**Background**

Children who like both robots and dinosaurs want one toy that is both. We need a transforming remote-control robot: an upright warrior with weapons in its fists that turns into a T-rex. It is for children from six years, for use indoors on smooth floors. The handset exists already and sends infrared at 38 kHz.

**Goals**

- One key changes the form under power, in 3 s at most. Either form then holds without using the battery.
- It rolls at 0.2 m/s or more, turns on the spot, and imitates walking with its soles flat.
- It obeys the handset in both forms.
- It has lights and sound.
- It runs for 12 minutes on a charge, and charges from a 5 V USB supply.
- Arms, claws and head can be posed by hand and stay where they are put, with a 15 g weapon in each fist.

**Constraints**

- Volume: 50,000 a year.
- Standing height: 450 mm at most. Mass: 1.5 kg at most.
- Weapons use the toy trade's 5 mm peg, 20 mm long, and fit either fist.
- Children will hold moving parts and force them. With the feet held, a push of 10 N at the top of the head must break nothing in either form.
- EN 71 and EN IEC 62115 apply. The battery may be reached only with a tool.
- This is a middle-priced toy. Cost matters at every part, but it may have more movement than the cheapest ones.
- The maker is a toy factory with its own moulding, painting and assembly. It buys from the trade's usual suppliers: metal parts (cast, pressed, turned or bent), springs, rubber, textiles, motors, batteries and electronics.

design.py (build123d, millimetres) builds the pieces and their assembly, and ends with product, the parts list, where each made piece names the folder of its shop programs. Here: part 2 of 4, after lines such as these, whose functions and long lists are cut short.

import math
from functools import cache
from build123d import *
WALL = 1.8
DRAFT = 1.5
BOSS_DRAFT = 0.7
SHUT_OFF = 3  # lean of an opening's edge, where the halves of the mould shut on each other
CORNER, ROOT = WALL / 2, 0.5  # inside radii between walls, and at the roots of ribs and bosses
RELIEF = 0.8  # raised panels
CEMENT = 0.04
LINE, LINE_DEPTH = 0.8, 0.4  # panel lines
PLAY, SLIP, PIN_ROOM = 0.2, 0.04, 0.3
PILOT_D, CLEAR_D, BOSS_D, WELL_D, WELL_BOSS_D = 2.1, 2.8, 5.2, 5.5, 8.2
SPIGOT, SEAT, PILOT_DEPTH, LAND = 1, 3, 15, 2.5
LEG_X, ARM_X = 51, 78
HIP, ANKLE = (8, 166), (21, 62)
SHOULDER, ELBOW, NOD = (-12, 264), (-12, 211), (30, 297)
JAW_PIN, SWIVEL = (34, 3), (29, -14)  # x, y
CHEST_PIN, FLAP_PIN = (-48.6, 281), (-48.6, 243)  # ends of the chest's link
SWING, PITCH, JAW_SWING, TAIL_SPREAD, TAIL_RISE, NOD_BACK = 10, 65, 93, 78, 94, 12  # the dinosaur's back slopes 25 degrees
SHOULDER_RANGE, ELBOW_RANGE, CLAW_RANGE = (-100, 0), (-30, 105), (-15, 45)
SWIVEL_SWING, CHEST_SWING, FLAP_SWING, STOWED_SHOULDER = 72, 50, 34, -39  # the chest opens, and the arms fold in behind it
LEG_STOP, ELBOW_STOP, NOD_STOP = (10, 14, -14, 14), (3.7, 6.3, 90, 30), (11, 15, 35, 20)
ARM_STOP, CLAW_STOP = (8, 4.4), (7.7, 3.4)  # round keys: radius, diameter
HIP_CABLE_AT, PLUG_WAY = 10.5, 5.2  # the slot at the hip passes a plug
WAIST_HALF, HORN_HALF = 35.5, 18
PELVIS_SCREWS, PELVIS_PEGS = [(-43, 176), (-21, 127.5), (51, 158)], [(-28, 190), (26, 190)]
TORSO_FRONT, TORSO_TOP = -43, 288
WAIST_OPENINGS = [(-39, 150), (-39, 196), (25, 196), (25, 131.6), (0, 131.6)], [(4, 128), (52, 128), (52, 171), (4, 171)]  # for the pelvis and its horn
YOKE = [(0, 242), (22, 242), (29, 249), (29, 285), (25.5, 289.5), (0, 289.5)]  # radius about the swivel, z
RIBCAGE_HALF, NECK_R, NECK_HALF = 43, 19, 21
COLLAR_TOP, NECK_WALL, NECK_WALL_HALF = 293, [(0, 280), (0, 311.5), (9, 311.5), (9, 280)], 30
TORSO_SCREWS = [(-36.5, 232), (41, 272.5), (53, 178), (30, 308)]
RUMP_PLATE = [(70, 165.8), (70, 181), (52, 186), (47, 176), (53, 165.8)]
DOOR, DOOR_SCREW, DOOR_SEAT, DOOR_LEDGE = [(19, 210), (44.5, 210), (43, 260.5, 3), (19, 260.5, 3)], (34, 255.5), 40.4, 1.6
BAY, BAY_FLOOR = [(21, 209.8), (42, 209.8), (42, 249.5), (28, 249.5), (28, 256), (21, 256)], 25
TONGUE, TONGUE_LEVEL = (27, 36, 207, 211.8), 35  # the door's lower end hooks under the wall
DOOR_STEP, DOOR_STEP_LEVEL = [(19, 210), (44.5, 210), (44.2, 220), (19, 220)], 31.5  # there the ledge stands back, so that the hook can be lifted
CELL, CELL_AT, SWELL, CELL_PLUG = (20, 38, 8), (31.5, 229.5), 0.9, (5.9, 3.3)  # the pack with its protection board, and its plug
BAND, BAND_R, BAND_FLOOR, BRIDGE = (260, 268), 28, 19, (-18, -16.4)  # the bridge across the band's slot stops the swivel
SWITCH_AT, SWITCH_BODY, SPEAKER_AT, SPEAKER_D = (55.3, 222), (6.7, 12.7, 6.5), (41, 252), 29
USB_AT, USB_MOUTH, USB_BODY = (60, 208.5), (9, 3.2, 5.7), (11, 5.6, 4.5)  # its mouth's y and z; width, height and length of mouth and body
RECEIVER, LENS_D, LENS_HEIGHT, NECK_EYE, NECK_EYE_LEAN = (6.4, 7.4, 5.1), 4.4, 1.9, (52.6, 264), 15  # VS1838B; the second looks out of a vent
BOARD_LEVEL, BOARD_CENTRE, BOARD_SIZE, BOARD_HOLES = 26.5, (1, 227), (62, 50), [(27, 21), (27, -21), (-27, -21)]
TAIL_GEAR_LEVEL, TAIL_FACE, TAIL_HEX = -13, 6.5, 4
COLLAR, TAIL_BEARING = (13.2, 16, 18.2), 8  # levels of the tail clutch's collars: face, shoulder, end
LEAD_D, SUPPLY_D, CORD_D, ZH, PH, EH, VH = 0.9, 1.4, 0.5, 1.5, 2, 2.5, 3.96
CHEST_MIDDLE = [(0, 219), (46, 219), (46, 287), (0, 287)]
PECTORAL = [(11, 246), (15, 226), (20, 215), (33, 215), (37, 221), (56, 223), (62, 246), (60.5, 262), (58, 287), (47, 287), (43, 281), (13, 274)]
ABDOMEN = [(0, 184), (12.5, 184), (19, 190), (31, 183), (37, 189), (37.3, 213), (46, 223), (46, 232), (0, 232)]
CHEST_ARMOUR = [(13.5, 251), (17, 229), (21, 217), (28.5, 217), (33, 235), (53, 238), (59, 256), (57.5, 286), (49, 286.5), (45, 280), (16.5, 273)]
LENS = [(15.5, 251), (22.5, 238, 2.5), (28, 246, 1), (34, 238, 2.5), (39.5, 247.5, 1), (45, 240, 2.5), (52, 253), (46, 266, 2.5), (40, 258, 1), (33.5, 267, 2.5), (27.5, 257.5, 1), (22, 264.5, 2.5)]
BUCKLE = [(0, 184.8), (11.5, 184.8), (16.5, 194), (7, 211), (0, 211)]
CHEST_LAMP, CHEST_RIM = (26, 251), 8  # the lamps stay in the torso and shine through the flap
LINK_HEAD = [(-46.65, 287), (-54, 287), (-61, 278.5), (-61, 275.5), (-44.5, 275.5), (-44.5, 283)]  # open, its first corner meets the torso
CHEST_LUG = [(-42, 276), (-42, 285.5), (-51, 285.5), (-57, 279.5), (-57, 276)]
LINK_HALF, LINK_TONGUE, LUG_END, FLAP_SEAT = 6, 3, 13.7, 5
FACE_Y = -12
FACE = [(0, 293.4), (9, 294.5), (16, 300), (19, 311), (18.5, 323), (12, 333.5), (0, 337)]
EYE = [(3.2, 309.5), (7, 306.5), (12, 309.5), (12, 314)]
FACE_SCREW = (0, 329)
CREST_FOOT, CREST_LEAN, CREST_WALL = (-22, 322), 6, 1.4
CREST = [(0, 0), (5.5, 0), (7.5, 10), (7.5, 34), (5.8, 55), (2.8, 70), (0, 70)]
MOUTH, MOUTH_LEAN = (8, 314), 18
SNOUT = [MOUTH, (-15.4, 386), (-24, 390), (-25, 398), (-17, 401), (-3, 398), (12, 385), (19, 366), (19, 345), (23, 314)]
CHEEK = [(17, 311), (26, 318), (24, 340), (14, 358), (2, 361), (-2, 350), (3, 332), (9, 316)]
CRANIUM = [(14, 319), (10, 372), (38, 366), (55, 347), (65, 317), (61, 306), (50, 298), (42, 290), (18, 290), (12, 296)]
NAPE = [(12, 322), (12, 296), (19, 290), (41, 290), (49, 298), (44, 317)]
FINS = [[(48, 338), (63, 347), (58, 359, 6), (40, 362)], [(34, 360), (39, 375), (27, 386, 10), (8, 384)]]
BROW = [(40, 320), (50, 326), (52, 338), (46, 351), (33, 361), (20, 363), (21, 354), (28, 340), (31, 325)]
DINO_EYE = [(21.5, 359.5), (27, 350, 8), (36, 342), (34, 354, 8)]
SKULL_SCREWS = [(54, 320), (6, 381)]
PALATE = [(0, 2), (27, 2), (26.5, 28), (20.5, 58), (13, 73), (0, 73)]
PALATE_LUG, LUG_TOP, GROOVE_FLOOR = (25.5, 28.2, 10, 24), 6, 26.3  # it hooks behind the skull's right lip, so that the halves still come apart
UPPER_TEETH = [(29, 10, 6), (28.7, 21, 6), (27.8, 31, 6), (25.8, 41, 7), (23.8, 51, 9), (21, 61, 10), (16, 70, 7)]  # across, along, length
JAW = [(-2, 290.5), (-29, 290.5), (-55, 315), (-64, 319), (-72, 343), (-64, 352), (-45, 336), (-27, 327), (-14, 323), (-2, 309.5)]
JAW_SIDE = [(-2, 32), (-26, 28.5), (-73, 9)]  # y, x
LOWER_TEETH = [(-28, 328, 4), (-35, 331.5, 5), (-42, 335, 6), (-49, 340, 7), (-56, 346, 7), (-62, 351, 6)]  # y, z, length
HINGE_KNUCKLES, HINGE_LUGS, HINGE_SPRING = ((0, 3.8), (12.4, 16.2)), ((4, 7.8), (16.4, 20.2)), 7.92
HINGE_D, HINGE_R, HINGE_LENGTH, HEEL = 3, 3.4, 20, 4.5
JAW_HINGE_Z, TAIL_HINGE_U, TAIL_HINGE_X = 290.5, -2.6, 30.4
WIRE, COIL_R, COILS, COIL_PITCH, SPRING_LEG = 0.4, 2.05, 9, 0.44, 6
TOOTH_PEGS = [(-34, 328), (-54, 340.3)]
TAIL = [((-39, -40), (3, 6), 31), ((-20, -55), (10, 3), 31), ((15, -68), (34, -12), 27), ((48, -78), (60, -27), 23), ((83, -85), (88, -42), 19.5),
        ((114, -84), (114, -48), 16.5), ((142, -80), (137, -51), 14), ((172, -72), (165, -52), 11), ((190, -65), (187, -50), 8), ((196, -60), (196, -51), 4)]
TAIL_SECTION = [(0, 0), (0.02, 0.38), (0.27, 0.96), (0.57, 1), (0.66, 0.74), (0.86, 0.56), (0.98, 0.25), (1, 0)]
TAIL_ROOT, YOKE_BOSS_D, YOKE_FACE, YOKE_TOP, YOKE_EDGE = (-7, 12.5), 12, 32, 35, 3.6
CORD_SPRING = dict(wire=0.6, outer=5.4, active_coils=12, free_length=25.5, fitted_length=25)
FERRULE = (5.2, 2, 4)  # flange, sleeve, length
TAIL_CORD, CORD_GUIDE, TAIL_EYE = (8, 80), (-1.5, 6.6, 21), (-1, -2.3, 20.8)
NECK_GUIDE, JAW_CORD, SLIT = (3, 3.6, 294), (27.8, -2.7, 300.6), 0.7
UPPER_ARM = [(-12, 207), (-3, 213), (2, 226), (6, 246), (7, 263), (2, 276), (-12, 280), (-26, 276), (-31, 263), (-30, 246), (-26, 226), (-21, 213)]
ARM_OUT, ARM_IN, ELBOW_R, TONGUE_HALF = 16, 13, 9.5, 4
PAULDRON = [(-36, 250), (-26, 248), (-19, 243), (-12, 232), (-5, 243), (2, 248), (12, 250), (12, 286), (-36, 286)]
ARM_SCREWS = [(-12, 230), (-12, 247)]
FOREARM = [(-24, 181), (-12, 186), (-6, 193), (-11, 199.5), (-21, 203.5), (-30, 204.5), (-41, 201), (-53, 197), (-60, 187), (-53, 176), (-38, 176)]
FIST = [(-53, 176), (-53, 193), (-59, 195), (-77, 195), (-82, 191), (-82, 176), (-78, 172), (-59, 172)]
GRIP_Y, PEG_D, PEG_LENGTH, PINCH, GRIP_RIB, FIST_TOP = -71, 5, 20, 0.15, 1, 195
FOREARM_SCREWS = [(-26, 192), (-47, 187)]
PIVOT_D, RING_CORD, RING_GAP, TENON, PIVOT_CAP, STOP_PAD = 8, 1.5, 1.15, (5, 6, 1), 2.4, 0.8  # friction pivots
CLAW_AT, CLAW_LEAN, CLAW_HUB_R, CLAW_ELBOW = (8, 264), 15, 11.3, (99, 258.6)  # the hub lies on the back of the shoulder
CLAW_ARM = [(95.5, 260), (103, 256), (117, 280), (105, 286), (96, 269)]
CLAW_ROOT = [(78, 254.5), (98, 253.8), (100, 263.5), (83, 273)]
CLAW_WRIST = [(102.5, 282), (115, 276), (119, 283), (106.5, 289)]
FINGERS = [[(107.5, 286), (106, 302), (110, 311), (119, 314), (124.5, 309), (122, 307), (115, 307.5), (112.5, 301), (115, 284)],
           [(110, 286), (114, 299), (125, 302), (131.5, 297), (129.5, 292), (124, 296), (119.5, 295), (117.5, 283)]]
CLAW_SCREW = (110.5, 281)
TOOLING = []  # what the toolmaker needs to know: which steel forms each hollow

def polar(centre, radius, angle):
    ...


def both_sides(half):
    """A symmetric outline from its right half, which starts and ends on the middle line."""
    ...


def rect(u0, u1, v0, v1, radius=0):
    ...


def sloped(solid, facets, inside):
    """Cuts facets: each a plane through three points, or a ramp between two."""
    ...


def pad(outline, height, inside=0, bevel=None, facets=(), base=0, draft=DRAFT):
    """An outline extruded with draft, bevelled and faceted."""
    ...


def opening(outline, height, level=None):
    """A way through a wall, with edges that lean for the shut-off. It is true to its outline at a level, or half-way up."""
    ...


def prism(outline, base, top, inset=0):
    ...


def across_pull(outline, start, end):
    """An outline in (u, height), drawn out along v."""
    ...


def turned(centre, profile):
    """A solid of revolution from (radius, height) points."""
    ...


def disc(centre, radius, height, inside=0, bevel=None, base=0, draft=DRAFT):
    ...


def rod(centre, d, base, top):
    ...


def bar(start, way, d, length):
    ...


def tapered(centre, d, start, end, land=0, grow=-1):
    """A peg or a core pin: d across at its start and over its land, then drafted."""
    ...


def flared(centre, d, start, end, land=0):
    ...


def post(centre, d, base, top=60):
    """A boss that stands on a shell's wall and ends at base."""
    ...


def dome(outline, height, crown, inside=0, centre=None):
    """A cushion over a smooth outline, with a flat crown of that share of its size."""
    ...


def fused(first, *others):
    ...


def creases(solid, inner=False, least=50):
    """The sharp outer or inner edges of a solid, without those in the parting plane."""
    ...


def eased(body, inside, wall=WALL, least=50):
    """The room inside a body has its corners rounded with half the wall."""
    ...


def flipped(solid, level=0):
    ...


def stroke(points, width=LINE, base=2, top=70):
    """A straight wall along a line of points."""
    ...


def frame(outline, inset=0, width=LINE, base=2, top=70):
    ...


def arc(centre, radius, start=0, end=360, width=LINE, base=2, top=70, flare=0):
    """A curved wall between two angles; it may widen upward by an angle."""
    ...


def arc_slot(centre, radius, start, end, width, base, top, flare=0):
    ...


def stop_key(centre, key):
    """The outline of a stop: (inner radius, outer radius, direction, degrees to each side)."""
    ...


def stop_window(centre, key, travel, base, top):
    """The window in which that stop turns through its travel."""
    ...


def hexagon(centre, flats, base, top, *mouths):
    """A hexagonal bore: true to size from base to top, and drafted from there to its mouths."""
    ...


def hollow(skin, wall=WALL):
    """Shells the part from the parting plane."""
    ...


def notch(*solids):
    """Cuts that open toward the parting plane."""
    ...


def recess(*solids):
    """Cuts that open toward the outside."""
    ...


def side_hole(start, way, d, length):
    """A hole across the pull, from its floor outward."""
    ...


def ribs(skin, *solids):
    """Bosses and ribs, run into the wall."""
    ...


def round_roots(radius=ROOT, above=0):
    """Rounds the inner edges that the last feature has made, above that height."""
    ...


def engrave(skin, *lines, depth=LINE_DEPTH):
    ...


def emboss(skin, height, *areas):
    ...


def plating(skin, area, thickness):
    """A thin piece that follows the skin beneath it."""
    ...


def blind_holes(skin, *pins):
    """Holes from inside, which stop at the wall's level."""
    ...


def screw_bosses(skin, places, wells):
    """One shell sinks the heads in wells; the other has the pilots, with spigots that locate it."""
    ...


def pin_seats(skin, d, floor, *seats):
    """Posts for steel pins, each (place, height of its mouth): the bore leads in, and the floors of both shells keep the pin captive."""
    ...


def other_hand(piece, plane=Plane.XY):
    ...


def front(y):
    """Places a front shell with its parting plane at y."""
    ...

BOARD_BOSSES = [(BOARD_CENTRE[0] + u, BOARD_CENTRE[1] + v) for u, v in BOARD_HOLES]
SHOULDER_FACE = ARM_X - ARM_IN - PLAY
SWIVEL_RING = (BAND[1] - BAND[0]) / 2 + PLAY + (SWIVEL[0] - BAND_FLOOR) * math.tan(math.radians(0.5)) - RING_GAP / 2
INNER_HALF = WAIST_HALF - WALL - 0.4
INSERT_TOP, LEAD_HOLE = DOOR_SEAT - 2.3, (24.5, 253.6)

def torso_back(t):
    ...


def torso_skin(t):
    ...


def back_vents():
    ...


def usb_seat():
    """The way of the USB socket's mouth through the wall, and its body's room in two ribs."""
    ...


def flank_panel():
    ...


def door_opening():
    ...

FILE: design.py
def battery_bay():
    """The door lies flush on a ledge."""
    y0, y1, z0, _ = TONGUE
    add((pad(DOOR, 50, -PLAY - WALL, base=BAY_FLOOR, draft=-DRAFT) & torso_back(WALL / 2)) - torso_back(WALL + DOOR_LEDGE))
    ribs(torso_skin, pad(BAY, 50, -WALL, base=BAY_FLOOR - WALL, draft=-1), post(DOOR_SCREW, 9.6, 32),
         pad(DOOR_STEP, 50, -PLAY - WALL, base=DOOR_STEP_LEVEL - WALL, draft=-DRAFT))
    catch = pad(rect(y0 - 2.6, y1 + 2.6, z0 - 3, BAY[0][1] + 0.5), TONGUE_LEVEL + 2, bevel=(1, 1), base=TONGUE_LEVEL - 1)
    ribs(torso_skin, pad(rect(y0 - 2, y1 + 2, z0 - 2, BAY[0][1]), 50, base=TONGUE_LEVEL - 0.5, draft=-1))
    add(catch)
    bay = pad(BAY, 50, base=BAY_FLOOR, draft=-1)
    recess(bay.fillet(ROOT, creases(bay)), door_opening() - torso_back(WALL + CEMENT),
           door_opening() & prism(rect(0, 60, 200, DOOR_STEP[2][1]), DOOR_STEP_LEVEL, 50), post(DOOR_SCREW, 8, INSERT_TOP + 0.7), rod(DOOR_SCREW, 5.6, INSERT_TOP, 50),
           rod(DOOR_SCREW, 3.5, INSERT_TOP - 4.6, 50), prism(rect(*(LEAD_HOLE[k] + s * (CELL_PLUG[k] / 2 + 0.25) for k in (0, 1) for s in (-1, 1))), BAY_FLOOR - WALL - 0.3, BAY_FLOOR))
    notch(opening(rect(y0 - 0.7, y1 + 0.7, z0 - 0.8, BAY[0][1] + 0.7), TONGUE_LEVEL + 0.1, 29))


@cache
def torso_shell(right):
    x, y = JAW_PIN
    switch_back, switch_z, switch_end = SWITCH_AT[0] - SWITCH_BODY[2], SWITCH_AT[1], SWITCH_BODY[1] / 2 + 0.65
    slot = TORSO_FRONT - 5, SWIVEL[1] + BAND_R + 0.4, BAND[0] - PLAY, BAND[1] + PLAY
    with BuildPart() as p:
        add(torso_skin(0))
        add(tapered(NOD, PIVOT_D, NECK_HALF - 1, NECK_HALF + 5, LAND))  # trunnion of the dinosaur's head
        for start, end in HINGE_LUGS:
            lug = [(0, 0), (y + HINGE_R, 0), (y + HINGE_R, x + HINGE_R, HINGE_R), (0.35, x + HINGE_R, 2.5)]  # its front runs on from the neck's wall
            add(across_pull(lug, JAW_HINGE_Z + start, JAW_HINGE_Z + end))
        add(pad(CHEST_LUG, LUG_END, bevel=(1, 0.8), base=LINK_HALF + RING_GAP))
        # neck rings, spine plate, rump rings; rump plate, flank panel and scales
        emboss(torso_back, 2, *(pad(rect(42, 70, z - 1.8, z + 1.8), 24) for z in (260, 268, 276)), *(pad(rect(50, 70, z - 2, z + 2), 17) for z in (185, 193)), pad(rect(52, 70, 203, 243), 13))
        emboss(torso_back, RELIEF, pad(RUMP_PLATE, 40), flank_panel(), stroke([(40, 157), (40, 163), (44.5, 169), (40, 174), (44, 180), (37, 186)], 2.4, 20))
        hollow(torso_skin)
        notch(*(pad(outline, half, -0.3, draft=SHUT_OFF) for outline, half in zip(WAIST_OPENINGS, (INNER_HALF, HORN_HALF))))
        add([rod(peg, 4, INNER_HALF - WALL, WAIST_HALF - 1) for peg in PELVIS_PEGS])
        # shelves of the swivel and their bridge, cord guide, speaker cradle, receiver seat and switch ribs
        ribs(torso_skin, pad(rect(*slot), 70, -WALL, base=BAND_FLOOR, draft=-0.5))
        round_roots(CORNER, BAND_FLOOR)
        ribs(torso_skin, pad(rect(*BRIDGE, YOKE[0][1], 275), 70, base=6, draft=-0.5) - pad(rect(-30, 0, 230, 253.5), BOARD_LEVEL + 5, draft=0.5))
        round_roots(above=BAND_FLOOR)
        ribs(torso_skin, pad(rect(0, 9, NECK_GUIDE[2] - 0.7, NECK_GUIDE[2] + 0.7, 0.6), 31, base=NECK_GUIDE[0], draft=-BOSS_DRAFT),
             pad(rect(SPEAKER_AT[0] - 3.2, SPEAKER_AT[0] - 1.8, SPEAKER_AT[1] - 17, TORSO_SCREWS[1][1]), 45, draft=-BOSS_DRAFT)
             - bar((30, SPEAKER_AT[1], 0), (1, 0, 0), SPEAKER_D + 0.1, 20))
        round_roots()
        ribs(torso_skin, *(pad(rect(-RECEIVER[2] - 1.3, 1, v - 0.9, v + 0.9), 40, draft=-BOSS_DRAFT).moved(Pos(*NECK_EYE) * Rot(0, 0, NECK_EYE_LEAN)) for v in (-4, 4)),
             *(pad(rect(switch_back, 60, z - 0.6, z + 0.6), 40, draft=-BOSS_DRAFT) for z in (switch_z - switch_end, switch_z + switch_end)),
             pad(rect(switch_back - 1.3, switch_back - 0.1, switch_z - switch_end, switch_z + switch_end), 40, base=1.4, draft=-BOSS_DRAFT),
             *(pad(rect(USB_AT[0] - USB_MOUTH[2] - USB_BODY[2] - 1.4, 60, z - 0.9, z + 0.9), 40, draft=-BOSS_DRAFT) for z in (USB_AT[1] - 3, USB_AT[1] + 3)))
        if right:
            battery_bay()
        else:
            ribs(torso_skin, *(post(b, BOSS_D, BOARD_LEVEL) for b in BOARD_BOSSES))
            blind_holes(torso_skin, *(tapered(b, PILOT_D, BOARD_LEVEL, BOARD_LEVEL + PILOT_DEPTH) for b in BOARD_BOSSES))
        screw_bosses(torso_skin, TORSO_SCREWS, right)
        u, v = (size / 2 + 0.1 for size in RECEIVER[:2])
        seat = [pad(rect(-RECEIVER[2] - 0.1, 0.05 - LENS_HEIGHT, -v, v), u, draft=0.5), pad(rect(-RECEIVER[2] - 0.1, -RECEIVER[2] + 1.6, -v - 3, 0), 3, draft=0.5), bar((-2.5, 0, 0), (1, 0, 0), LENS_D + 0.4, 6)]
        notch(*back_vents(), *usb_seat(), *(solid.moved(Pos(*NECK_EYE) * Rot(0, 0, NECK_EYE_LEAN)) for solid in seat), opening(rect(FACE_Y - 6.1, FACE_Y + 6.1, 290, 295), 7.1),
              opening(rect(-60, TORSO_FRONT + 0.3, 275, 286.5), LINK_HALF + RING_GAP, LINK_HALF))
        # the left lug locates the link's pin; the right one leaves it room for the halves' shrinkage
        notch(tapered(CHEST_PIN, HINGE_D + (PIN_ROOM if right else SLIP), LINK_HALF, 12.1, 4))
        recess(rod(HIP, 2 * HIP_CABLE_AT + PLUG_WAY + 0.8, INNER_HALF, 40), pad(rect(*slot, CORNER), 70, base=BAND_FLOOR, draft=-0.5), rod(NOD, 4.6, NECK_HALF, 30), stop_window(NOD, NOD_STOP, (-NOD_BACK, 0), NECK_HALF - 3, 25),
               prism(rect(-1, 4.5, JAW_CORD[2] - 1, JAW_CORD[2] + 1), 26, 31),
               prism(rect(-1, y - COIL_R + WIRE / 2, JAW_HINGE_Z + HINGE_LUGS[0][1] + 0.05, JAW_HINGE_Z + HINGE_KNUCKLES[1][0]), x - SPRING_LEG - 0.3, 31))  # jaw cord and spring leg
        side_hole((y, JAW_HINGE_Z - 0.5, x), (0, 1, 0), HINGE_D, 22)
        side_hole((SWIVEL[1], BAND[0] - 5, SWIVEL[0]), (0, 1, 0), HINGE_D, 35)
        side_hole((TORSO_FRONT + 4, CHEST_LAMP[1], CHEST_LAMP[0]), (-1, 0, 0), 5.05, 6)
    return p.part


def make_torso_left():
    return torso_shell(False)


def make_torso_right():
    return other_hand(torso_shell(True))


@cache
def make_battery_door():
    y0, y1, z0, z1 = TONGUE
    with BuildPart() as p:
        area = pad(DOOR, 50, base=BAY_FLOOR, draft=0.5)
        add((area & torso_back(0)) - torso_back(WALL))
        TOOLING.append(("core", lambda: [torso_back(WALL / 2)]))
        add((flank_panel() & area & torso_back(-RELIEF)) - torso_back(WALL / 2))
        # two ribs leave the pack room to swell; the screw's boss; the tongue on its leg
        inside = [pad(rect(y - 0.55, y + 0.55, 216, 246), 50, base=BAY_FLOOR + CELL[2] + SWELL, draft=-BOSS_DRAFT) for y in (25, 38)]
        add(fused(*inside, post(DOOR_SCREW, 7.5, INSERT_TOP + 0.7), prism(rect(y0, y1, DOOR[0][1] + 0.05, z1), TONGUE_LEVEL - 1, 50)) & torso_back(WALL / 2))
        add(pad(rect(y0, y1, z0, z1), TONGUE_LEVEL, base=TONGUE_LEVEL - WALL))
        recess(rod(DOOR_SCREW, 2.7, INSERT_TOP, 50), rod(DOOR_SCREW, 5.4, DOOR_SEAT, 50))
    return other_hand(p.part)


def swivel_pilot():
    return bar((SHOULDER_FACE - 3, SHOULDER[0], 0), (1, 0, 0), PILOT_D, 8)


@cache
def make_shoulder_swivel():
    """The dark band. It turns on an upright pin between two rubber rings, and carries the shoulder's peg; turned over, it serves the other side."""
    x, y = SWIVEL
    half, flange = (BAND[1] - BAND[0]) / 2, SHOULDER_FACE - 2.4
    front_edge, back_edge = BRIDGE[0] - y - 0.15, BRIDGE[1] - y + 0.15
    # both edges of the open sector meet the bridge
    swung = [polar(polar((0, 0), front_edge, 90 + SWIVEL_SWING), reach, 180 + SWIVEL_SWING) for reach in (40, 0)]
    sector = [(0, back_edge), (-15.8, back_edge), (*polar((0, 0), 17, 166), 14), *(polar((0, 0), r, a) for r, a in ((16, 145), (45, 145), (50, 200))), *swung]
    with BuildPart() as p:
        add((disc((0, 0), BAND_R, half, bevel=(0.4, 0.4)) - (pad(sector, 5, draft=-1) - disc((0, 0), 6.4, 6))).moved(Pos(x, y)))
        add(pad(rect(x + BAND_R - 4, flange + 1, SHOULDER[0] - 10, SHOULDER[0] + 10), half))
        pockets = [(6.4, 25.5, -54, -4), (6.4, 25.5, 2, 66), (6.4, 25.5, 72, 136), (16, 25.5, -86, -54), (9.5, 16, -68, -54), (6.4, 14, 136, 170)]  # radii and angles
        add([arc(SWIVEL, (inner + outer) / 2, start, end, outer - inner, 1.05, 5) for inner, outer, start, end in pockets], mode=Mode.SUBTRACT)
        add([prism(rect(x + BAND_R - 1, flange - 1.5, *sorted(SHOULDER[0] + s * v for v in (2, 8))), 1.05, 5) for s in (-1, 1)], mode=Mode.SUBTRACT)
        add([arc(SWIVEL, (PIVOT_D + RING_CORD) / 2, width=RING_CORD + 0.6, base=SWIVEL_RING - RING_GAP / 2, top=5), rod(SWIVEL, HINGE_D + 0.15, -1, 5)], mode=Mode.SUBTRACT)
        mirror(about=Plane.XY)
        face = Plane((SHOULDER_FACE, SHOULDER[0], 0), (0, 1, 0), (1, 0, 0)).location
        add([solid.moved(face) for solid in (turned((0, 0), [(0, -3), (11, -2), (11, 0), (0, 0)]), rod((-ARM_STOP[0], 0), ARM_STOP[1], -1, PLAY + WALL + STOP_PAD), *friction_peg())])
        add(swivel_pilot(), mode=Mode.SUBTRACT)
    return p.part


# ---------------------------------------------------------------- chest

CHEST_Y = TORSO_FRONT - 0.1
PECTORAL_FACE = ((14, 0, 25), (52, 0, 21))


@cache
def pectoral(t):
    return pad(PECTORAL, 26, t, facets=[PECTORAL_FACE, ((53, 0, 20.9), (62, 0, 12)), ((0, 271, 25), (0, 287, 8)), ((0, 235, 25), (0, 215, 20))])


@cache
def abdomen(t):
    return pad(both_sides(ABDOMEN), 19.5, t, facets=[((0, 216, 19.5), (0, 184, 12)), *(((s * 24, 0, 19.5), (s * 46, 0, 9)) for s in (-1, 1))])


@cache
def chest_skin(t):
    middle = pad(both_sides(CHEST_MIDDLE), 22, t, facets=[((0, 273, 22), (0, 287, 12)), ((0, 236, 22), (0, 219, 17)), *(((s * 20, 0, 22), (s * 46, 0, 6)) for s in (-1, 1))])
    breast = eased(pectoral(t), t)
    return fused(middle, breast, breast.mirror(Plane.YZ), eased(abdomen(t), t))

@cache
def make_chest_plate():
    """The flap: it hangs on the lower end of its link."""
    pin_w, pin_z = CHEST_Y - FLAP_PIN[0], FLAP_PIN[1]
    buckle, lug = both_sides(BUCKLE), (LINK_TONGUE + RING_GAP, 8)

    def pair(solid):
        return [solid, solid.mirror(Plane.YZ)]

    with BuildPart() as p:
        add(chest_skin(0))
        add(pair((pad(CHEST_ARMOUR, 30, base=6) & pectoral(-RELIEF)) - (prism(LENS, 15, 30, -0.15) - pectoral(0))
                 - (stroke([(19, 271.5), (45, 277.5), (50.5, 283.5), (55.5, 283.5), (56.5, 258)]) - pectoral(LINE_DEPTH - RELIEF))))
        add(pair(pad([(1.5, 238), (8, 236), (9, 267), (5.5, 272), (1.5, 269)], 23, base=20, bevel=(0.8, 0.8))))  # breastbone
        emboss(abdomen, RELIEF, *pair(stroke([(35, 212), (33.5, 198), (29, 192), (21, 194)], 3)), pad(buckle, 30, base=6))
        engrave(abdomen, *pair(stroke([(29, 213), (28, 201), (19, 201), (13, 213)])))
        # the belly's boss with its ribbed stem
        emboss(abdomen, 2.2, pad(buckle, 30, 3, base=6))
        engrave(lambda t: abdomen(t - 2.2), prism(buckle, 6, 30, 5.5), depth=0.7)
        emboss(chest_skin, RELIEF, pad(rect(-6, 6, 208, 234), 30, base=6))
        emboss(chest_skin, 1.7, *(prism(rect(-5, 5, z - 0.7, z + 0.7), 6, 30) for z in (223, 226, 229, 232)), rod((0, 215.5), 9, 6, 30))
        engrave(pectoral, prism(rect(39, 41, 220, 225), 16, 30), depth=RELIEF)
        engrave(lambda t: pectoral(t).mirror(Plane.YZ), prism(rect(-41, -39, 220, 225), 16, 30), depth=RELIEF)
        hollow(chest_skin)
        split(bisect_by=Plane.XY.offset(CHEST_RIM))
        recess(pad(rect(-LUG_END - 0.2, LUG_END + 0.2, LINK_HEAD[3][1], 290), 30, base=CHEST_RIM, draft=-SHUT_OFF), *pair(pad(LENS, 30, 1.5, base=17, draft=-SHUT_OFF)))
        # lugs of the link's pin, and the rib that stops the link's tongue
        ribs(chest_skin, *pair(pad(rect(*lug, pin_z - HINGE_R, pin_z + HINGE_R), 30, base=pin_w, draft=-0.5)), pad(rect(-0.8, 0.8, pin_z - 9, pin_z + 9), 30, base=pin_w + FLAP_SEAT + 0.03, draft=-BOSS_DRAFT))
        add(pair(bar((lug[0], pin_z, pin_w), (1, 0, 0), 2 * HINGE_R - 0.02, lug[1] - lug[0])))
        side_hole((-lug[1] - 1, pin_z, pin_w), (1, 0, 0), HINGE_D, 2 * lug[1] + 2)
    return p.part


@cache
def make_chest_link():
    """Its head is the panel between the knuckles. Head and heel stop it on the torso, and two flats on its tongue stop the flap."""
    y, z = FLAP_PIN
    toe = polar(polar(FLAP_PIN, FLAP_SEAT, 180 + FLAP_SWING), 6, 270 + FLAP_SWING)
    tongue = [(y - FLAP_SEAT, 277), (*polar(FLAP_PIN, FLAP_SEAT / math.cos(math.radians(FLAP_SWING / 2)), 180 + FLAP_SWING / 2), FLAP_SEAT), toe, (y + HINGE_R, z - 4),
              (y + HINGE_R, z + 8), (TORSO_FRONT - 0.03, z + 11), (TORSO_FRONT - 0.03, z + 15), (y + HINGE_R, z + 18), (y + HINGE_R, 277)]
    with BuildPart() as p:
        add([pad(LINK_HEAD, LINK_HALF, draft=0.5), pad(tongue, LINK_TONGUE, draft=0.5)])
        add([pad(rect(y - 3.2, y + 1.6, z + 5, 273, 1), 7, base=1, draft=-DRAFT), pad([(-53, 277.3), (-53, 285), (-59, 278), (-59, 277.3)], 7, base=1, draft=-DRAFT)], mode=Mode.SUBTRACT)
        add([flared(pin, HINGE_D + 0.1, 0, 7) for pin in (CHEST_PIN, FLAP_PIN)], mode=Mode.SUBTRACT)
        mirror(about=Plane.XY)
    return p.part


@cache
def make_chest_lens_left():
    crown = [((15, 252, 29), (52, 253, 25), (33, z, 25.2)) for z in (238, 267)]
    with BuildPart() as p:
        add(sloped(prism(LENS, 18, 31), crown, 0) - pectoral(-CEMENT))
    return p.part


def make_chest_lens_right():
    return other_hand(make_chest_lens_left(), Plane.YZ)


# ---------------------------------------------------------------- the warrior's head

CREST_PLACE = Pos(0, *CREST_FOOT) * Rot(CREST_LEAN, 0, 0) * front(0)


def neck(t):
    return pad(rect(-7, 7, 286, 300), 6, t, draft=0.5)


@cache
def face_dome(t):
    return dome(both_sides(FACE), 18, 0.4, t, (0, 312))


@cache
def head_skin(t, face):
    ears = pad([(-17, 301), (17, 301), (20.5, 305), (20.5, 323), (-20.5, 323), (-20.5, 305)], 8 if face else 5, t, (2, 1.5))
    return fused(face_dome(t) if face else dome(both_sides(FACE), 11.6, 0.5, t, (0, 312)), ears, neck(t))


def neck_flange():
    """Locks under the collar, and lets the lamp's leads through."""
    add(pad(rect(-9, 9, 289, 291), 8, draft=BOSS_DRAFT) - pad(rect(-5.6, 5.6, 280, 295), 4.6))
    notch(opening(rect(-3, 3, 284, 289), 3))


@cache
def make_face():
    def skin(t):
        return head_skin(t, True)

    eyes = [[(s * u, v) for u, v in EYE] for s in (-1, 1)]
    with BuildPart() as p:
        add(skin(0))
        emboss(face_dome, 0.8, *(prism(eye, 8, 30, -1.1) for eye in eyes), prism([(-6.5, 319), (0, 312.5), (6.5, 319), (8, 321), (-8, 321)], 8, 30),
               *(prism([(s * 6.5, 296.5), (s * 13, 300), (s * 15, 306), (s * 8.5, 303.5)], 4, 30) for s in (-1, 1)))
        add(pad([(-2.6, 296.5), (2.6, 296.5), (5.6, 305.5), (0, 310.5), (-5.6, 305.5)], 20.5, base=9, facets=[((0, 307, 20.5), (0, 296, 17), (s * 5.6, 305, 18)) for s in (-1, 1)]))  # mask
        engrave(lambda t: face_dome(t - 0.8), *(stroke([(s * u, v), (s * (u + 0.8), v + 3)], 0.6) for s in (-1, 1) for u, v in ((9, 299.3), (11.3, 300.4))))  # cheek vents
        engrave(face_dome, *(stroke([(s * 10, 316.5), (s * 13.5, 322), (s * 9.5, 331)], base=6) for s in (-1, 1)))
        hollow(skin)
        neck_flange()
        screw_bosses(skin, [FACE_SCREW], False)
        recess(*(pad(eye, 30, 0.15, base=10, draft=-SHUT_OFF) for eye in eyes), rod((0, 324.2), 3, 14, 30))  # the round hole lights the crest
    return p.part


@cache
def make_helmet():
    def skin(t):
        return head_skin(t, False)

    with BuildPart() as p:
        add(skin(0))
        hollow(skin)
        neck_flange()
        screw_bosses(skin, [FACE_SCREW], True)
        ribs(skin, post((0, 315), 7.6, 0.5))  # lamp seat
        add([rod((0, 315), 5.85, 0, 1.5), pad(rect(-2.1, 2.1, 310, 317), 9)], mode=Mode.SUBTRACT)
    return p.part


@cache
def make_visor():
    """Both eyes, on a strap behind the face."""
    with BuildPart() as p:
        add((pad(rect(-12.7, 12.7, 305.4, 315.1, 1), 30, base=3, draft=1) & face_dome(WALL + CEMENT)) - face_dome(WALL + 1.6))
        add((fused(*(pad([(s * u, v) for u, v in EYE], 22, 0.02, base=8, draft=1) for s in (-1, 1))) & face_dome(-0.3)) - face_dome(WALL + 0.7))
    return p.part


@cache
def crest_skin(t):
    facets = [((0, 0, 8.5), (0, 16, 15)), ((0, 36, 15), (0, 70, 4)), *(((s * 3, 20, 15), (s * 7.5, 20, 10)) for s in (-1, 1))]
    return eased(pad(both_sides(CREST), 15, t, facets=facets), t, CREST_WALL, 5)


def brow_under_crest(t):
    return face_dome(t).moved(CREST_PLACE.inverse() * front(FACE_Y))


@cache
def make_crest():
    with BuildPart() as p:
        add(crest_skin(0))
        engrave(crest_skin, *(prism(rect(-3, 3, v, v + LINE), 3, 20) for v in (30, 37, 44, 50, 56)), arc((0, 24), 1.6), depth=0.3)
        hollow(crest_skin, CREST_WALL)
        notch(brow_under_crest(-CEMENT))
    return p.part


# ---------------------------------------------------------------- the dinosaur's head

CRANIUM_HALF, PALATE_DEPTH, FLANGE_WIDTH, FLANGE_THICK = 22, 10, 2.6, 2
PALATE_PLACE = Pos(0, *MOUTH) * Rot(MOUTH_LEAN, 0, 0) * Plane((0, -FLANGE_THICK - CEMENT, 0), (-1, 0, 0), (0, 1, 0)).location


@cache
def snout(t):
    return pad(SNOUT, 30.5, t, facets=[((0, 338, 30.5), (0, 376, 23)), ((0, 376, 23), (0, 390, 18)), ((0, 390, 18), (0, 401, 9.5)), ((4, 366, 25), (-10, 392, 17), (14, 384, 11))])


@cache
def cheek(t):
    return dome(CHEEK, 39.5, 0.5, t)


@cache
def skull_skin(t):
    cranium = pad(CRANIUM, CRANIUM_HALF, t, facets=[((63, 318, 12), (53, 317, CRANIUM_HALF), (60, 335, 14)), ((0, 362, CRANIUM_HALF), (0, 374, 12))])
    return fused(eased(snout(t), t, least=5), cheek(t), eased(cranium, t), pad(NAPE, 29, t, (2.5, 2.5)), disc(NOD, 7.5, 31.5, t, (1, 1), draft=0.5))


@cache
def skull_shell(wells):
    def mouth(along, depth):
        return polar(polar(MOUTH, along, 90 + MOUTH_LEAN), depth, MOUTH_LEAN)

    with BuildPart() as p:
        add([skull_skin(0), *(pad(fin, 2.2, bevel=(1, 0.6)) for fin in FINS), pad([(-23, 391), (-27.5, 392, 1), (-27.5, 396, 1), (-23, 397)], 7, bevel=(2, 0.5))])
        engrave(snout, frame([(-14, 389), (-8, 373), (2, 366), (3, 376), (-7, 392)], base=8))
        engrave(cheek, *(stroke(line, base=30) for line in ([(8, 325), (21, 324)], [(6, 335), (19, 334)], [(4, 345), (15, 344)], [(15, 318), (12, 334), (7, 352)])))
        add(arc(NOD, 4, base=31.1, top=33), mode=Mode.SUBTRACT)
        hollow(skull_skin)
        screw_bosses(skull_skin, SKULL_SCREWS, wells)
        # the mouth opens for the palate, and the nape for the neck
        edge = [(*mouth(v, 0), u + 0.3) for u, v in PALATE[1:-1]]
        notch(sloped(opening([mouth(v, d) for v, d in ((1.6, -3), (1.6, PALATE_DEPTH - 1.6), (73, PALATE_DEPTH - 1.6), (73, -3))], 29, 24), zip(edge, edge[1:]), 0),
              disc(NOD, NECK_R + 1.3, NECK_HALF + 0.5, draft=SHUT_OFF), opening(rect(3, 17, 294, 319), NECK_HALF + 0.5))
        ribs(skull_skin, post(NOD, 11.6, NECK_HALF + RING_GAP), pad(stop_key(NOD, NOD_STOP), 35, base=NECK_HALF - WALL, draft=-BOSS_DRAFT))  # socket and stop key
        add(tapered(NOD, PIVOT_D + PLAY, NECK_HALF, 29.5), mode=Mode.SUBTRACT)
        recess(rod((40, 338), 3.1, CRANIUM_HALF - 3, 30))
    return p.part


def make_skull_left():
    return skull_shell(False)


def make_skull_right():
    return other_hand(skull_shell(True))


def brow_skin(t):
    return dome(BROW, 14, 0.35, t, (39, 338))


@cache
def make_brow_left():
    with BuildPart() as p:
        add(brow_skin(0))
        engrave(brow_skin, prism(DINO_EYE, 2.5, 20, -0.15), depth=0.5)
        hollow(brow_skin)
        ribs(brow_skin, post((40, 338), 3, 0))
        add(rod((40, 338), 3, -WALL, 0))  # peg
    return p.part


def make_brow_right():
    return other_hand(make_brow_left())


@cache
def make_dino_eye_left():
    with BuildPart() as p:
        plating(lambda t: brow_skin(t + 0.5), prism(DINO_EYE, 2.6, 20), 1.5)
    return p.part


def make_dino_eye_right():
    return other_hand(make_dino_eye_left())


def lip_level(u):
    """The back of the palate's flange follows the draft of the skull's lips; it is cemented to the left one."""
    return FLANGE_THICK + abs(u) * math.tan(math.radians(DRAFT))


def lip_groove():
    """The right lip's room between the palate's flange and its lug."""
    near, far = lip_level(GROOVE_FLOOR), lip_level(50)
    return across_pull([(GROOVE_FLOOR, near - 0.1), (50, FLANGE_THICK), (50, far + WALL + PLAY), (GROOVE_FLOOR, near + WALL + PLAY)], PALATE_LUG[2] - 1, PALATE_LUG[3] + 1)


@cache
def make_palate():
    outline = both_sides(PALATE)

    def skin(t):
        return pad(outline, PALATE_DEPTH, t, (4, 3))

    flange = pad(outline, FLANGE_THICK, -FLANGE_WIDTH) & across_pull([(-40, -1), (40, -1), *((u, lip_level(u)) for u in (40, 0, -40))], -10, 90)
    with BuildPart() as p:
        add([skin(0), flange, pad(rect(*PALATE_LUG), LUG_TOP, base=FLANGE_THICK)])
        add(lip_groove(), mode=Mode.SUBTRACT)
        hollow(skin)
        ribs(skin, *(pad(rect(-30, 30, v - 0.7, v + 0.7), 12, base=PALATE_DEPTH - 3.6, draft=-3) for v in range(12, 70, 8)))
        for u, v, length in UPPER_TEETH:
            tooth = pad(rect(-1.7, 1.7, -4.8, 4.8), length, facets=[((0, s * 4.8, 0.6), (0, s * 0.5, length)) for s in (-1, 1)], draft=3)
            lean = math.degrees(math.atan2(v - 12, 150))
            add([flipped(tooth).moved(Pos(s * (u - 1.3), v, 0) * Rot(0, 0, s * lean)) for s in (-1, 1)])
    return p.part


JAW_FACETS = [((a[0], 0, a[1]), (b[0], 0, b[1])) for a, b in zip(JAW_SIDE, JAW_SIDE[1:])]


@cache
def jaw_skin(t):
    return pad(JAW, 33, t, facets=[*JAW_FACETS, ((-29, 290.5, 19), (-64, 319, 6), (-30, 304, 26.8))])


@cache
def make_jaw_left():
    x, y = JAW_PIN
    low, high = JAW_HINGE_Z + HINGE_KNUCKLES[0][1], JAW_HINGE_Z + HINGE_KNUCKLES[1][0]
    neck_side = x - HINGE_R
    # open, the heel's flat lies on the neck's wall
    heel = [(y + v, x + w) for w, v in (polar(polar((0, 0), x - NECK_WALL_HALF - 0.03, 180 - JAW_SWING), reach, 90 - JAW_SWING) for reach in (0, HEEL))]
    with BuildPart() as p:
        add(jaw_skin(0))
        emboss(jaw_skin, 0.7, prism([(-8, 304), (-15, 318), (-24, 321), (-23, 307)], 20, 40))
        engrave(lambda t: jaw_skin(t - 0.7), *(stroke(line, 0.6, 20) for line in ([(-10.5, 311), (-17, 311.5), (-19.5, 315), (-18.2, 320)], [(-17, 311.5), (-17.5, 305)], [(-19.5, 315), (-24.5, 313)])))  # scales
        hollow(jaw_skin)
        notch(sloped(opening([(3, 286), (-28, 286), (-28, 300), (-26, 340), (3, 340)], 40, 10), JAW_FACETS, 5.5),
              sloped(opening([(-24.5, 317.5), (-60.5, 336), (-66.5, 356), (-24.5, 356)], 40, 14), JAW_FACETS, WALL))
        ribs(jaw_skin, *(post(at, 4.6, mouth) for at, mouth in (((-31, 300), 17), ((-61, 325), 8))))
        add((fused(*(rod(peg, 1.9, 0, 40) for peg in TOOTH_PEGS)) & gum(WALL / 2)) - gum(-WALL))
        blind_holes(jaw_skin, tapered((-31, 300), 2.2, 17, 30), tapered((-61, 325), 2.2, 8, 20))
        notch(pad(rect(-5.5, -1, JAW_CORD[2] - SLIT / 2, JAW_CORD[2] + SLIT / 2), JAW_CORD[0] + CORD_D / 2, base=25))  # the cord's slit
        # knuckles, the web between them, and the finger that the spring bears on
        knuckle = [(-7, neck_side), (y, neck_side), (y, x), *heel, (y - 1, heel[1][1]), (-7, x - 1)]
        slabs = [pad(rect(-12, 12, JAW_HINGE_Z + start, JAW_HINGE_Z + end), 45, base=neck_side, draft=SHUT_OFF) for start, end in HINGE_KNUCKLES]
        finger, under = rect(-4.5, -0.1, JAW_HINGE_Z + HINGE_LUGS[0][1] + 0.1, high + 0.3), x - COIL_R + WIRE / 2 - 0.17
        notch(prism(rect(-3.3, -0.1, low, high), 0, under + 0.5))
        add([(bar((y, JAW_HINGE_Z, x), (0, 1, 0), 2 * HINGE_R, HINGE_LENGTH) + across_pull(knuckle, JAW_HINGE_Z, JAW_HINGE_Z + HINGE_LENGTH)) & slab for slab in slabs])
        add([across_pull([(-7, neck_side), (-3.3, neck_side), (-3.3, x + 0.3), (-7, x - 1)], low - 0.3, high + 0.3), prism(finger, under, x + 0.4)])
        TOOLING.append(("core", lambda: [opening(rect(-7.5, 12, JAW_HINGE_Z, JAW_HINGE_Z + HINGE_KNUCKLES[1][1]), neck_side, neck_side), prism(finger, 0, under),
                                         *(slab & prism(rect(0, 12, 280, 320), 0, heel[0][1]) for slab in slabs)]))
        side_hole((y, JAW_HINGE_Z - 1, x), (0, 1, 0), HINGE_D + 0.15, HINGE_LENGTH)
    return p.part


def make_jaw_right():
    return other_hand(make_jaw_left())


def gum(t):
    return sloped(prism(rect(-80, -10, 300, 370), 0, 40), JAW_FACETS[1:], WALL - t)


@cache
def make_tooth_row_left():
    points = []
    for y, z, length in LOWER_TEETH:
        points += [(y + 2.6, z - 1.2), (y + 0.55 * length, z + 0.83 * length, 0.6)]
    with BuildPart() as p:
        add((prism([*points, (-64, 350), (-62, 343.5), (-46, 331), (-28, 322)], 0, 40) & gum(-CEMENT)) - gum(-WALL))
        add([rod(peg, 2, 0, 40) for peg in TOOTH_PEGS], mode=Mode.SUBTRACT)
    return p.part


def make_tooth_row_right():
    return other_hand(make_tooth_row_left())


# ---------------------------------------------------------------- tail

TAIL_BOX = [(-6.4, -0.9), (-2, 0.2), (3, 5.6), (14.5, 4.2), (14.5, -16), (5, -23), (-13, -23), (-13, -16)]
TAIL_POST = rect(-12, -3, -4.5, 3)


def tail_section(belly, back, half, t, side_dip=0, back_dip=0):
    belly, back = Vector(*belly), Vector(*back)
    way, size = (back - belly).normalized(), (back - belly).length
    corners = [(f * size, g * half) for f, g in TAIL_SECTION]
    mirrored = corners + [(u, -w) for u, w in corners[-2:0:-1]]
    points = []
    for k, (u, w) in enumerate(corners):
        a, b, c = (Vector(*mirrored[i]) for i in (k - 1, k, k + 1))
        come, go = (b - a).normalized(), (c - b).normalized()
        b -= Vector(0, 0, 1).cross(come + go) * ((t + (back_dip if k > 4 else side_dip)) / (1 + come.dot(go)))
        points.append(belly + way * b.X + Vector(0, 0, b.Y))
    section = Wire.make_polygon(points)
    return section.fillet_2d(CORNER, [section.vertices().sort_by_distance(points[3])[0]]) if t == WALL else section


@cache
def tail_skin(t):
    """Overlapping segments, each with a groove across its back; the room runs out at the root, beside the box's corner post."""
    def between(a, b, distance):
        share = distance / math.dist(a[1], b[1])
        return [tuple(p + (q - p) * share for p, q in zip(a[k], b[k])) for k in (0, 1)] + [a[2] + (b[2] - a[2]) * share]

    sections = [tail_section(*between(*TAIL[:2], -2.5 * bool(t)), t)]
    for a, b in zip(TAIL[1:7], TAIL[2:8]):
        sections += [tail_section(*between(a, b, d), t, *dips) for d, dips in ((0, (0, 0)), (1.5, (1, 1.8)), (7, (0.8, 1.8)), (8.5, (0.7, 0)))]
    sections += [tail_section(*TAIL[7], t), tail_section(*between(*TAIL[7:9], 1.5), t, -0.6, -0.6), tail_section(*TAIL[8], t)]
    if not t:
        sections.append(tail_section(*TAIL[9], t))
    segments = Solid.make_loft(sections, True)
    if t:
        belly, back, half = TAIL[0]
        outward = math.degrees(math.atan2(back[1] - belly[1], back[0] - belly[0])) + 90
        root = ((*belly, half), (*back, half), (*polar(belly, half * math.tan(math.radians(SHUT_OFF)), outward), 0))
        segments = sloped(segments, [root], -0.3) - pad(TAIL_POST, 40, draft=-SHUT_OFF)
    return fused(segments, eased(pad(TAIL_BOX, 26.5, t), t))


def spring_channel(floor, seat_top, walls):
    """Ribs beside a cord's spring, which lies along -v from v = 0, and the slit wall that it bears on."""
    reach, half = CORD_SPRING["fitted_length"] + FERRULE[2] + 0.5, CORD_SPRING["outer"] / 2 + 0.25
    return [pad(outline, seat_top, base=floor, draft=walls) for outline in (rect(-half - 1.2, half + 1.2, 0.05, 1.4), *(rect(*sorted((s * half, s * (half + 1.2))), -reach, 1) for s in (-1, 1)))]


@cache
def make_tail_left():
    leg = TAIL_HINGE_U + HINGE_SPRING
    eye_u, eye_v, eye_w = TAIL_EYE
    # open, the heel's flat lies on the yoke's edge; outlines in (v, height)
    heel = [polar(polar((0, TAIL_HINGE_X), YOKE_EDGE - 0.03, TAIL_SPREAD), reach, TAIL_SPREAD + 90) for reach in (0, HEEL)]
    knuckle = [(-8.5, 25.2), (0, 25.2), (0, TAIL_HINGE_X), *heel, (-8.5, 27)]
    with BuildPart() as p:
        add(tail_skin(0))
        add(pad([(-24, -33), (-17, -23), (-8, -24), (-6, -35), (-14, -42)], 32.6, bevel=(1.8, 2.4)))  # hip stud
        add(disc((177, -62), 5.5, 11.8, bevel=(0.6, 0.6)))
        add(arc((177, -62), 3, base=11.4, top=13), mode=Mode.SUBTRACT)
        hollow(tail_skin)
        notch(prism(rect(-6, 24, 0.4, 9), 0, 0.8))  # lets the halves swing past each other
        # the cord's way in, its spring's channel, and a rib under the hinge
        notch(*(pad(rect(-4.3, 2.9, v, 7.5), height, draft=SHUT_OFF) for v, height in ((-4.9, eye_w - 3), (-3.6, 26.5 - WALL), (-1.6, TAIL_HINGE_X))),
              pad(rect(0, 4.6, -1, 3), 26.5 - WALL, draft=SHUT_OFF))
        ribs(tail_skin, *(solid.moved(Pos(eye_u, eye_v - 1.4)) for solid in spring_channel(eye_w - 3, 32, -0.5)),
             pad(rect(2, 14, -8, -6.8), 30, base=16, draft=-BOSS_DRAFT))
        notch(pad(rect(eye_u - SLIT / 2, eye_u + SLIT / 2, eye_v - 2, eye_v + 1), eye_w + CORD_D / 2, base=eye_w - 4),
              bar((eye_u, -18, eye_w), (0, -1, 0), CORD_SPRING["outer"] + 0.4, 5))
        for start, end in ((TAIL_HINGE_U + u for u in ends) for ends in HINGE_KNUCKLES):
            foot = [prism(rect(start, end, 0, HINGE_R), 25.2, TAIL_HINGE_X)] if start > 0 else []
            add(fused(across_pull(knuckle, -end, -start).moved(Rot(0, 0, 90)), bar((start, 0, TAIL_HINGE_X), (1, 0, 0), 2 * HINGE_R, end - start), *foot)
                & pad(rect(start, end, -12, 12), 45, base=25.2, draft=BOSS_DRAFT))
        recess(prism(rect(leg - 0.1, leg + COILS * COIL_PITCH + WIRE + 0.1, 0.68, 1.9), 23, 28))  # spring leg
        side_hole((end + 1, 0, TAIL_HINGE_X), (-1, 0, 0), HINGE_D + 0.15, HINGE_LENGTH)
    return p.part


def make_tail_right():
    return other_hand(make_tail_left())


@cache
def make_tail_yoke_left():
    first, last = TAIL_HINGE_U, TAIL_HINGE_U + HINGE_LUGS[1][1]
    under = TAIL_HINGE_X - COIL_R + WIRE / 2
    arm = [(first, YOKE_EDGE), (last, YOKE_EDGE), (last, 8.5, 2), (3, 12), (-4, 17), (-11, 9)]
    with BuildPart() as p:
        add([tapered(TAIL_ROOT, YOKE_BOSS_D, TAIL_HINGE_X, COLLAR[2]), tapered(TAIL_ROOT, YOKE_BOSS_D, TAIL_HINGE_X, YOKE_TOP), prism(arm, under, TAIL_HINGE_X), pad(arm, YOKE_TOP - 0.2, base=TAIL_HINGE_X, draft=0.5)])
        for start, end in ((TAIL_HINGE_U + u for u in ends) for ends in HINGE_LUGS):
            add([bar((start, 0, TAIL_HINGE_X), (1, 0, 0), 2 * HINGE_R, end - start), prism(rect(start, end, 0, YOKE_EDGE + 1), under, TAIL_HINGE_X + HINGE_R - 0.1)])
        add(pad([(-5, 6.6), (0.8, 6.6), (0.8, 8.2), (-4, 11)], under + 0.2, base=CORD_GUIDE[2] + CORD_D / 2, draft=-BOSS_DRAFT))  # the cord bends over its end
        add([hexagon(TAIL_ROOT, TAIL_HEX + 0.02, YOKE_FACE - 9, TAIL_HINGE_X, COLLAR[2] - 1), rod(TAIL_ROOT, 2.3, TAIL_HINGE_X, YOKE_TOP), flared(TAIL_ROOT, 6.5, YOKE_FACE, YOKE_TOP + 1),
             pad([(-2.6, 5.4), (15, 5.4), (15, 7.2), (2.3, 10.3), (-1.6, 12.6), (-5, 7.5)], YOKE_TOP + 1, base=TAIL_HINGE_X + 0.6, draft=-DRAFT)], mode=Mode.SUBTRACT)
        side_hole((last + 1, 0, TAIL_HINGE_X), (-1, 0, 0), HINGE_D, HINGE_LENGTH + 2)
    return p.part


def make_tail_yoke_right():
    return other_hand(make_tail_yoke_left())


# ---------------------------------------------------------------- arms

CLAW_WAY = (*polar((0, 0), 1, CLAW_LEAN), 0)
PEG_REACH = PLAY + WALL + RING_GAP


@cache
def arm_dome(t, inner):
    return dome(UPPER_ARM, ARM_IN if inner else ARM_OUT, 0.72 if inner else 0.5, t, (SHOULDER[0], 261))


def along_claw_axis(d, start, end, level=0):
    return bar((*polar(CLAW_AT, start, CLAW_LEAN), level), CLAW_WAY, d, end - start)


@cache
def arm_skin(t, inner):
    rim, face = CLAW_HUB_R - 1 - t, -PLAY - t  # the claw's seat is a flat cone, for draft
    seat = turned((0, 0), [(0, -12), (rim, -12), (rim, face - (rim - 4) / 30), (4, face), (0, face)]).moved(Plane((*CLAW_AT, 0), (0, 0, 1), CLAW_WAY).location)
    seat &= prism(rect(-40, 40, 200, 300), 0, 20)
    return fused(arm_dome(t, inner), seat, disc(ELBOW, ELBOW_R, ARM_IN + 0.5 if inner else ARM_OUT - 0.5, t, (1.2, 1.2)))


def friction_peg():
    """Its collar bears on the other wall. Behind that wall a cap, screwed on its tenon, squeezes a rubber ring."""
    return [tapered((0, 0), PIVOT_D, -1, PEG_REACH, LAND), rod((0, 0), 11.6, -1, PLAY - 0.02), prism(tenon(), PEG_REACH, PEG_REACH + TENON[2])]


def tenon():
    return rect(-TENON[0] / 2, TENON[0] / 2, -TENON[1] / 2, TENON[1] / 2)


@cache
def make_pivot_cap():
    """Keyed on the tenon, so that the ring's friction doesn't undo the screw."""
    with BuildPart() as p:
        add(disc((0, 0), 6.2, PIVOT_CAP))
        notch(prism(tenon(), 0, TENON[2] + 0.1, -0.1))
        Hole(CLEAR_D / 2)
    return p.part

@cache
def upper_arm_shell(inner):
    def skin(t):
        return arm_skin(t, inner)

    def shell(t):
        return arm_dome(t, inner)

    with BuildPart() as p:
        add(skin(0))
        emboss(shell, RELIEF, pad(rect(-36, 12, 250.5, 286), ARM_IN - 0.5) if inner else pad(PAULDRON, 20))
        engrave(shell, stroke([(-4.5, 225), (-1.5, 236), (3.5, 241), (8, 241)], base=0), stroke([(-30, 223), (-21.5, 223)], base=0))
        if not inner:
            engrave(shell, stroke([(-20, 222), (-19, 229), (-12, 231), (-5, 229), (-4, 222)]))
            engrave(lambda t: shell(t - RELIEF), stroke([(-36, 257), (-25, 255), (-12, 249), (-1, 254)], base=0))
        # the claw's seat, with its stop key and the hole for its peg
        add(along_claw_axis(2 * CLAW_HUB_R + 1, -PLAY, 5), mode=Mode.SUBTRACT)
        if inner:
            add(along_claw_axis(CLAW_STOP[1], -1, 2.6, CLAW_STOP[0]))
            TOOLING.append(("core", lambda: [opening(rect(-PLAY - 0.5, 4, -2.5, 2.5), CLAW_STOP[0], CLAW_STOP[0]).moved(Pos(*CLAW_AT) * Rot(0, 0, CLAW_LEAN))]))
        hollow(skin)
        notch(sloped(along_claw_axis(PIVOT_D + PLAY, -4, 2), [((*polar(CLAW_AT, 1, CLAW_LEAN), 0), (*polar(CLAW_AT, 0.7, CLAW_LEAN), 5))], 0))
        screw_bosses(skin, ARM_SCREWS, inner)
        notch(opening(rect(-30, 6, 196, 221), TONGUE_HALF + PLAY))
        # the elbow's stop key on a cross wall
        ribs(skin, pad(stop_key(ELBOW, ELBOW_STOP), 20, base=TONGUE_HALF - WALL - PLAY, draft=-BOSS_DRAFT),
             pad(rect(ELBOW[0] - 12, ELBOW[0] + 12, ELBOW[1] + 2.2, ELBOW[1] + 4), 20, base=TONGUE_HALF + RING_GAP, draft=-BOSS_DRAFT))
        pin_seats(skin, 3, 10.1, (ELBOW, TONGUE_HALF + RING_GAP))
        if inner:  # bearing on the swivel's peg, and the padded slot of its stop key
            ribs(skin, arc(SHOULDER, 9.5, 160, 300, 6.2, ARM_IN - WALL - STOP_PAD))
            recess(rod(SHOULDER, PIVOT_D + PLAY, 9, 20), arc_slot(SHOULDER, ARM_STOP[0], 180 - SHOULDER_RANGE[1] + 0.8, 180 - SHOULDER_RANGE[0] - 0.8, ARM_STOP[1] + 0.3, 9, 20))
    return p.part


def make_upper_arm_outer_left():
    return upper_arm_shell(False)


def make_upper_arm_outer_right():
    return other_hand(upper_arm_shell(False))


def make_upper_arm_inner_right():
    return upper_arm_shell(True)


def make_upper_arm_inner_left():
    return other_hand(upper_arm_shell(True))


@cache
def forearm_dome(t, inner):
    thigh_room = [((-12, 184, 1), (-42, 174, 6), (-24, 197, 8))] if inner else []
    return sloped(dome(FOREARM, 10.5 if inner else 14.5, 0.55, t, (-30, 193)), thigh_room, t)


@cache
def fist(t, inner):
    return pad(FIST, 11.5, t, (3, 2.5), [((0, 172, 7), (0, 180, 11.5))] if inner else [])


@cache
def forearm_skin(t, inner):
    return fused(forearm_dome(t, inner), fist(t, inner), disc(ELBOW, 8.5, TONGUE_HALF, t), pad([(-19, 212), (-5.5, 208), (-10, 192), (-24, 196)], TONGUE_HALF, t))


@cache
def forearm_shell(inner):
    def skin(t):
        return forearm_skin(t, inner)

    with BuildPart() as p:
        add(skin(0))
        if inner:
            add(pad([(-59, 186), (-59, 193), (-75, 192), (-78, 182), (-73, 181), (-70, 187)], 13, bevel=(1, 1)))  # thumb
        else:
            emboss(lambda t: forearm_dome(t, inner), 0.8, prism([(-13, 193, 3), (-22, 200, 10), (-42, 193, 2), (-37, 183, 6), (-22, 185, 10)], 5, 20))
        engrave(lambda t: fist(t, inner), *(stroke([(-90, z), (-65, z)], base=0) for z in (178, 183.5, 189)), stroke([(-61, 174), (-61, 194)], base=9))
        hollow(skin)
        screw_bosses(skin, FOREARM_SCREWS, inner)
        ribs(skin, post(ELBOW, 6, 0), pad(rect(GRIP_Y - 5, GRIP_Y + 5, FIST_TOP - 16, FIST_TOP - 14.7), 12, draft=-BOSS_DRAFT))
        recess(rod(ELBOW, 3 + PLAY, 0, 6), stop_window(ELBOW, ELBOW_STOP, (-ELBOW_RANGE[1], -ELBOW_RANGE[0]), 1.9, 6))
        # a rib in the socket's outer half stands into either weapon's peg, which springs the halves apart ahead of their last screw
        grip_rib = prism(rect(GRIP_Y - GRIP_RIB / 2, GRIP_Y + GRIP_RIB / 2, FIST_TOP - PEG_LENGTH - 1, FIST_TOP - 0.5), PEG_D / 2 - PINCH, PEG_D)
        socket = bar((GRIP_Y, FIST_TOP - PEG_LENGTH, 0), (0, 1, 0), PEG_D + SLIP, PEG_LENGTH + 1)
        notch(socket if inner else socket - grip_rib)
    return p.part


def make_forearm_outer_left():
    return forearm_shell(False)


def make_forearm_outer_right():
    return other_hand(forearm_shell(False))


def make_forearm_inner_right():
    return forearm_shell(True)


def make_forearm_inner_left():
    return other_hand(forearm_shell(True))


@cache
def claw_skin(t):
    return fused(pad(CLAW_ARM, 5.5, t, (2, 1.5)), pad(CLAW_WRIST, 6.5, t, (1.2, 1)), disc(CLAW_ELBOW, 5.3, 6.5, t, (1, 1)))


@cache
def claw_shell(wells):
    """Each half carries one finger; the back one also the hub, which turns on the shoulder."""
    hub, finger = (ARM_X, CLAW_AT[1]), FINGERS[not wells]

    def root(t):
        return pad(CLAW_ROOT, 5, t, (1.5, 1.5))

    with BuildPart() as p:
        add([claw_skin(0), pad(finger, 4.4, bevel=(1.2, 0.8))])
        add([arc(CLAW_ELBOW, 2.6, base=6.1, top=8), *(stroke([finger[k], finger[-1 - k]], 0.6, 4, 4.6) for k in (1, 2))], mode=Mode.SUBTRACT)
        engrave(claw_skin, stroke([(100.5, 268), (108, 264.5)], 0.6, 4.5), stroke([(103.5, 267.5), (107.5, 276)], 0.6, 4.5))
        if not wells:
            add([root(0), disc(hub, CLAW_HUB_R, 6, bevel=(2, 2.5))])
            add([arc(hub, 6.5, 20, 300, base=6 - LINE_DEPTH, top=7), frame(rect(hub[0] - 3, hub[0] + 3, hub[1] - 2, hub[1] + 2), base=6 - LINE_DEPTH, top=7)], mode=Mode.SUBTRACT)
            ends, width = (180 + CLAW_RANGE[0] + 0.8, 180 + CLAW_RANGE[1] - 0.8), CLAW_STOP[1] + 0.3  # the stop key's notch is open at the rim
            mouth = [arc(hub, CLAW_STOP[0] + 3, *ends, 6, -1, 2.9), *(stroke([polar(hub, CLAW_STOP[0] + r, end) for r in (0, 6)], width, -1, 2.9) for end in ends)]
            notch(root(WALL) - disc(hub, CLAW_HUB_R, 6), arc(hub, CLAW_STOP[0], 255, 500, 3.6, -1, 2.9), arc_slot(hub, CLAW_STOP[0], *ends, width, -1, 2.9),
                  *(solid & disc(hub, CLAW_HUB_R + 0.2, 6, base=-1, draft=SHUT_OFF + 1) for solid in mouth))
            add([flipped(solid).moved(Pos(*hub)) for solid in friction_peg()])
            add(tapered(hub, PILOT_D, -6, 3.4, LAND), mode=Mode.SUBTRACT)
        hollow(claw_skin)
        screw_bosses(claw_skin, [CLAW_SCREW], wells)
    return p.part


def make_claw_front_left():
    return claw_shell(True)


def make_claw_front_right():
    return other_hand(claw_shell(True), Plane.YZ)


def make_claw_back_left():
    return other_hand(claw_shell(False))


def make_claw_back_right():
    return other_hand(make_claw_back_left(), Plane.YZ)


# ---------------------------------------------------------------- weapons


def weapon_peg():
    """The toy trade's 5 mm peg, downward from v = 0."""
    return turned((0, 0), [(0, -PEG_LENGTH), (PEG_D / 2 - 0.5, -PEG_LENGTH), (PEG_D / 2, 0.8 - PEG_LENGTH), (PEG_D / 2, 1), (0, 1)]).moved(Rot(-90, 0, 0))
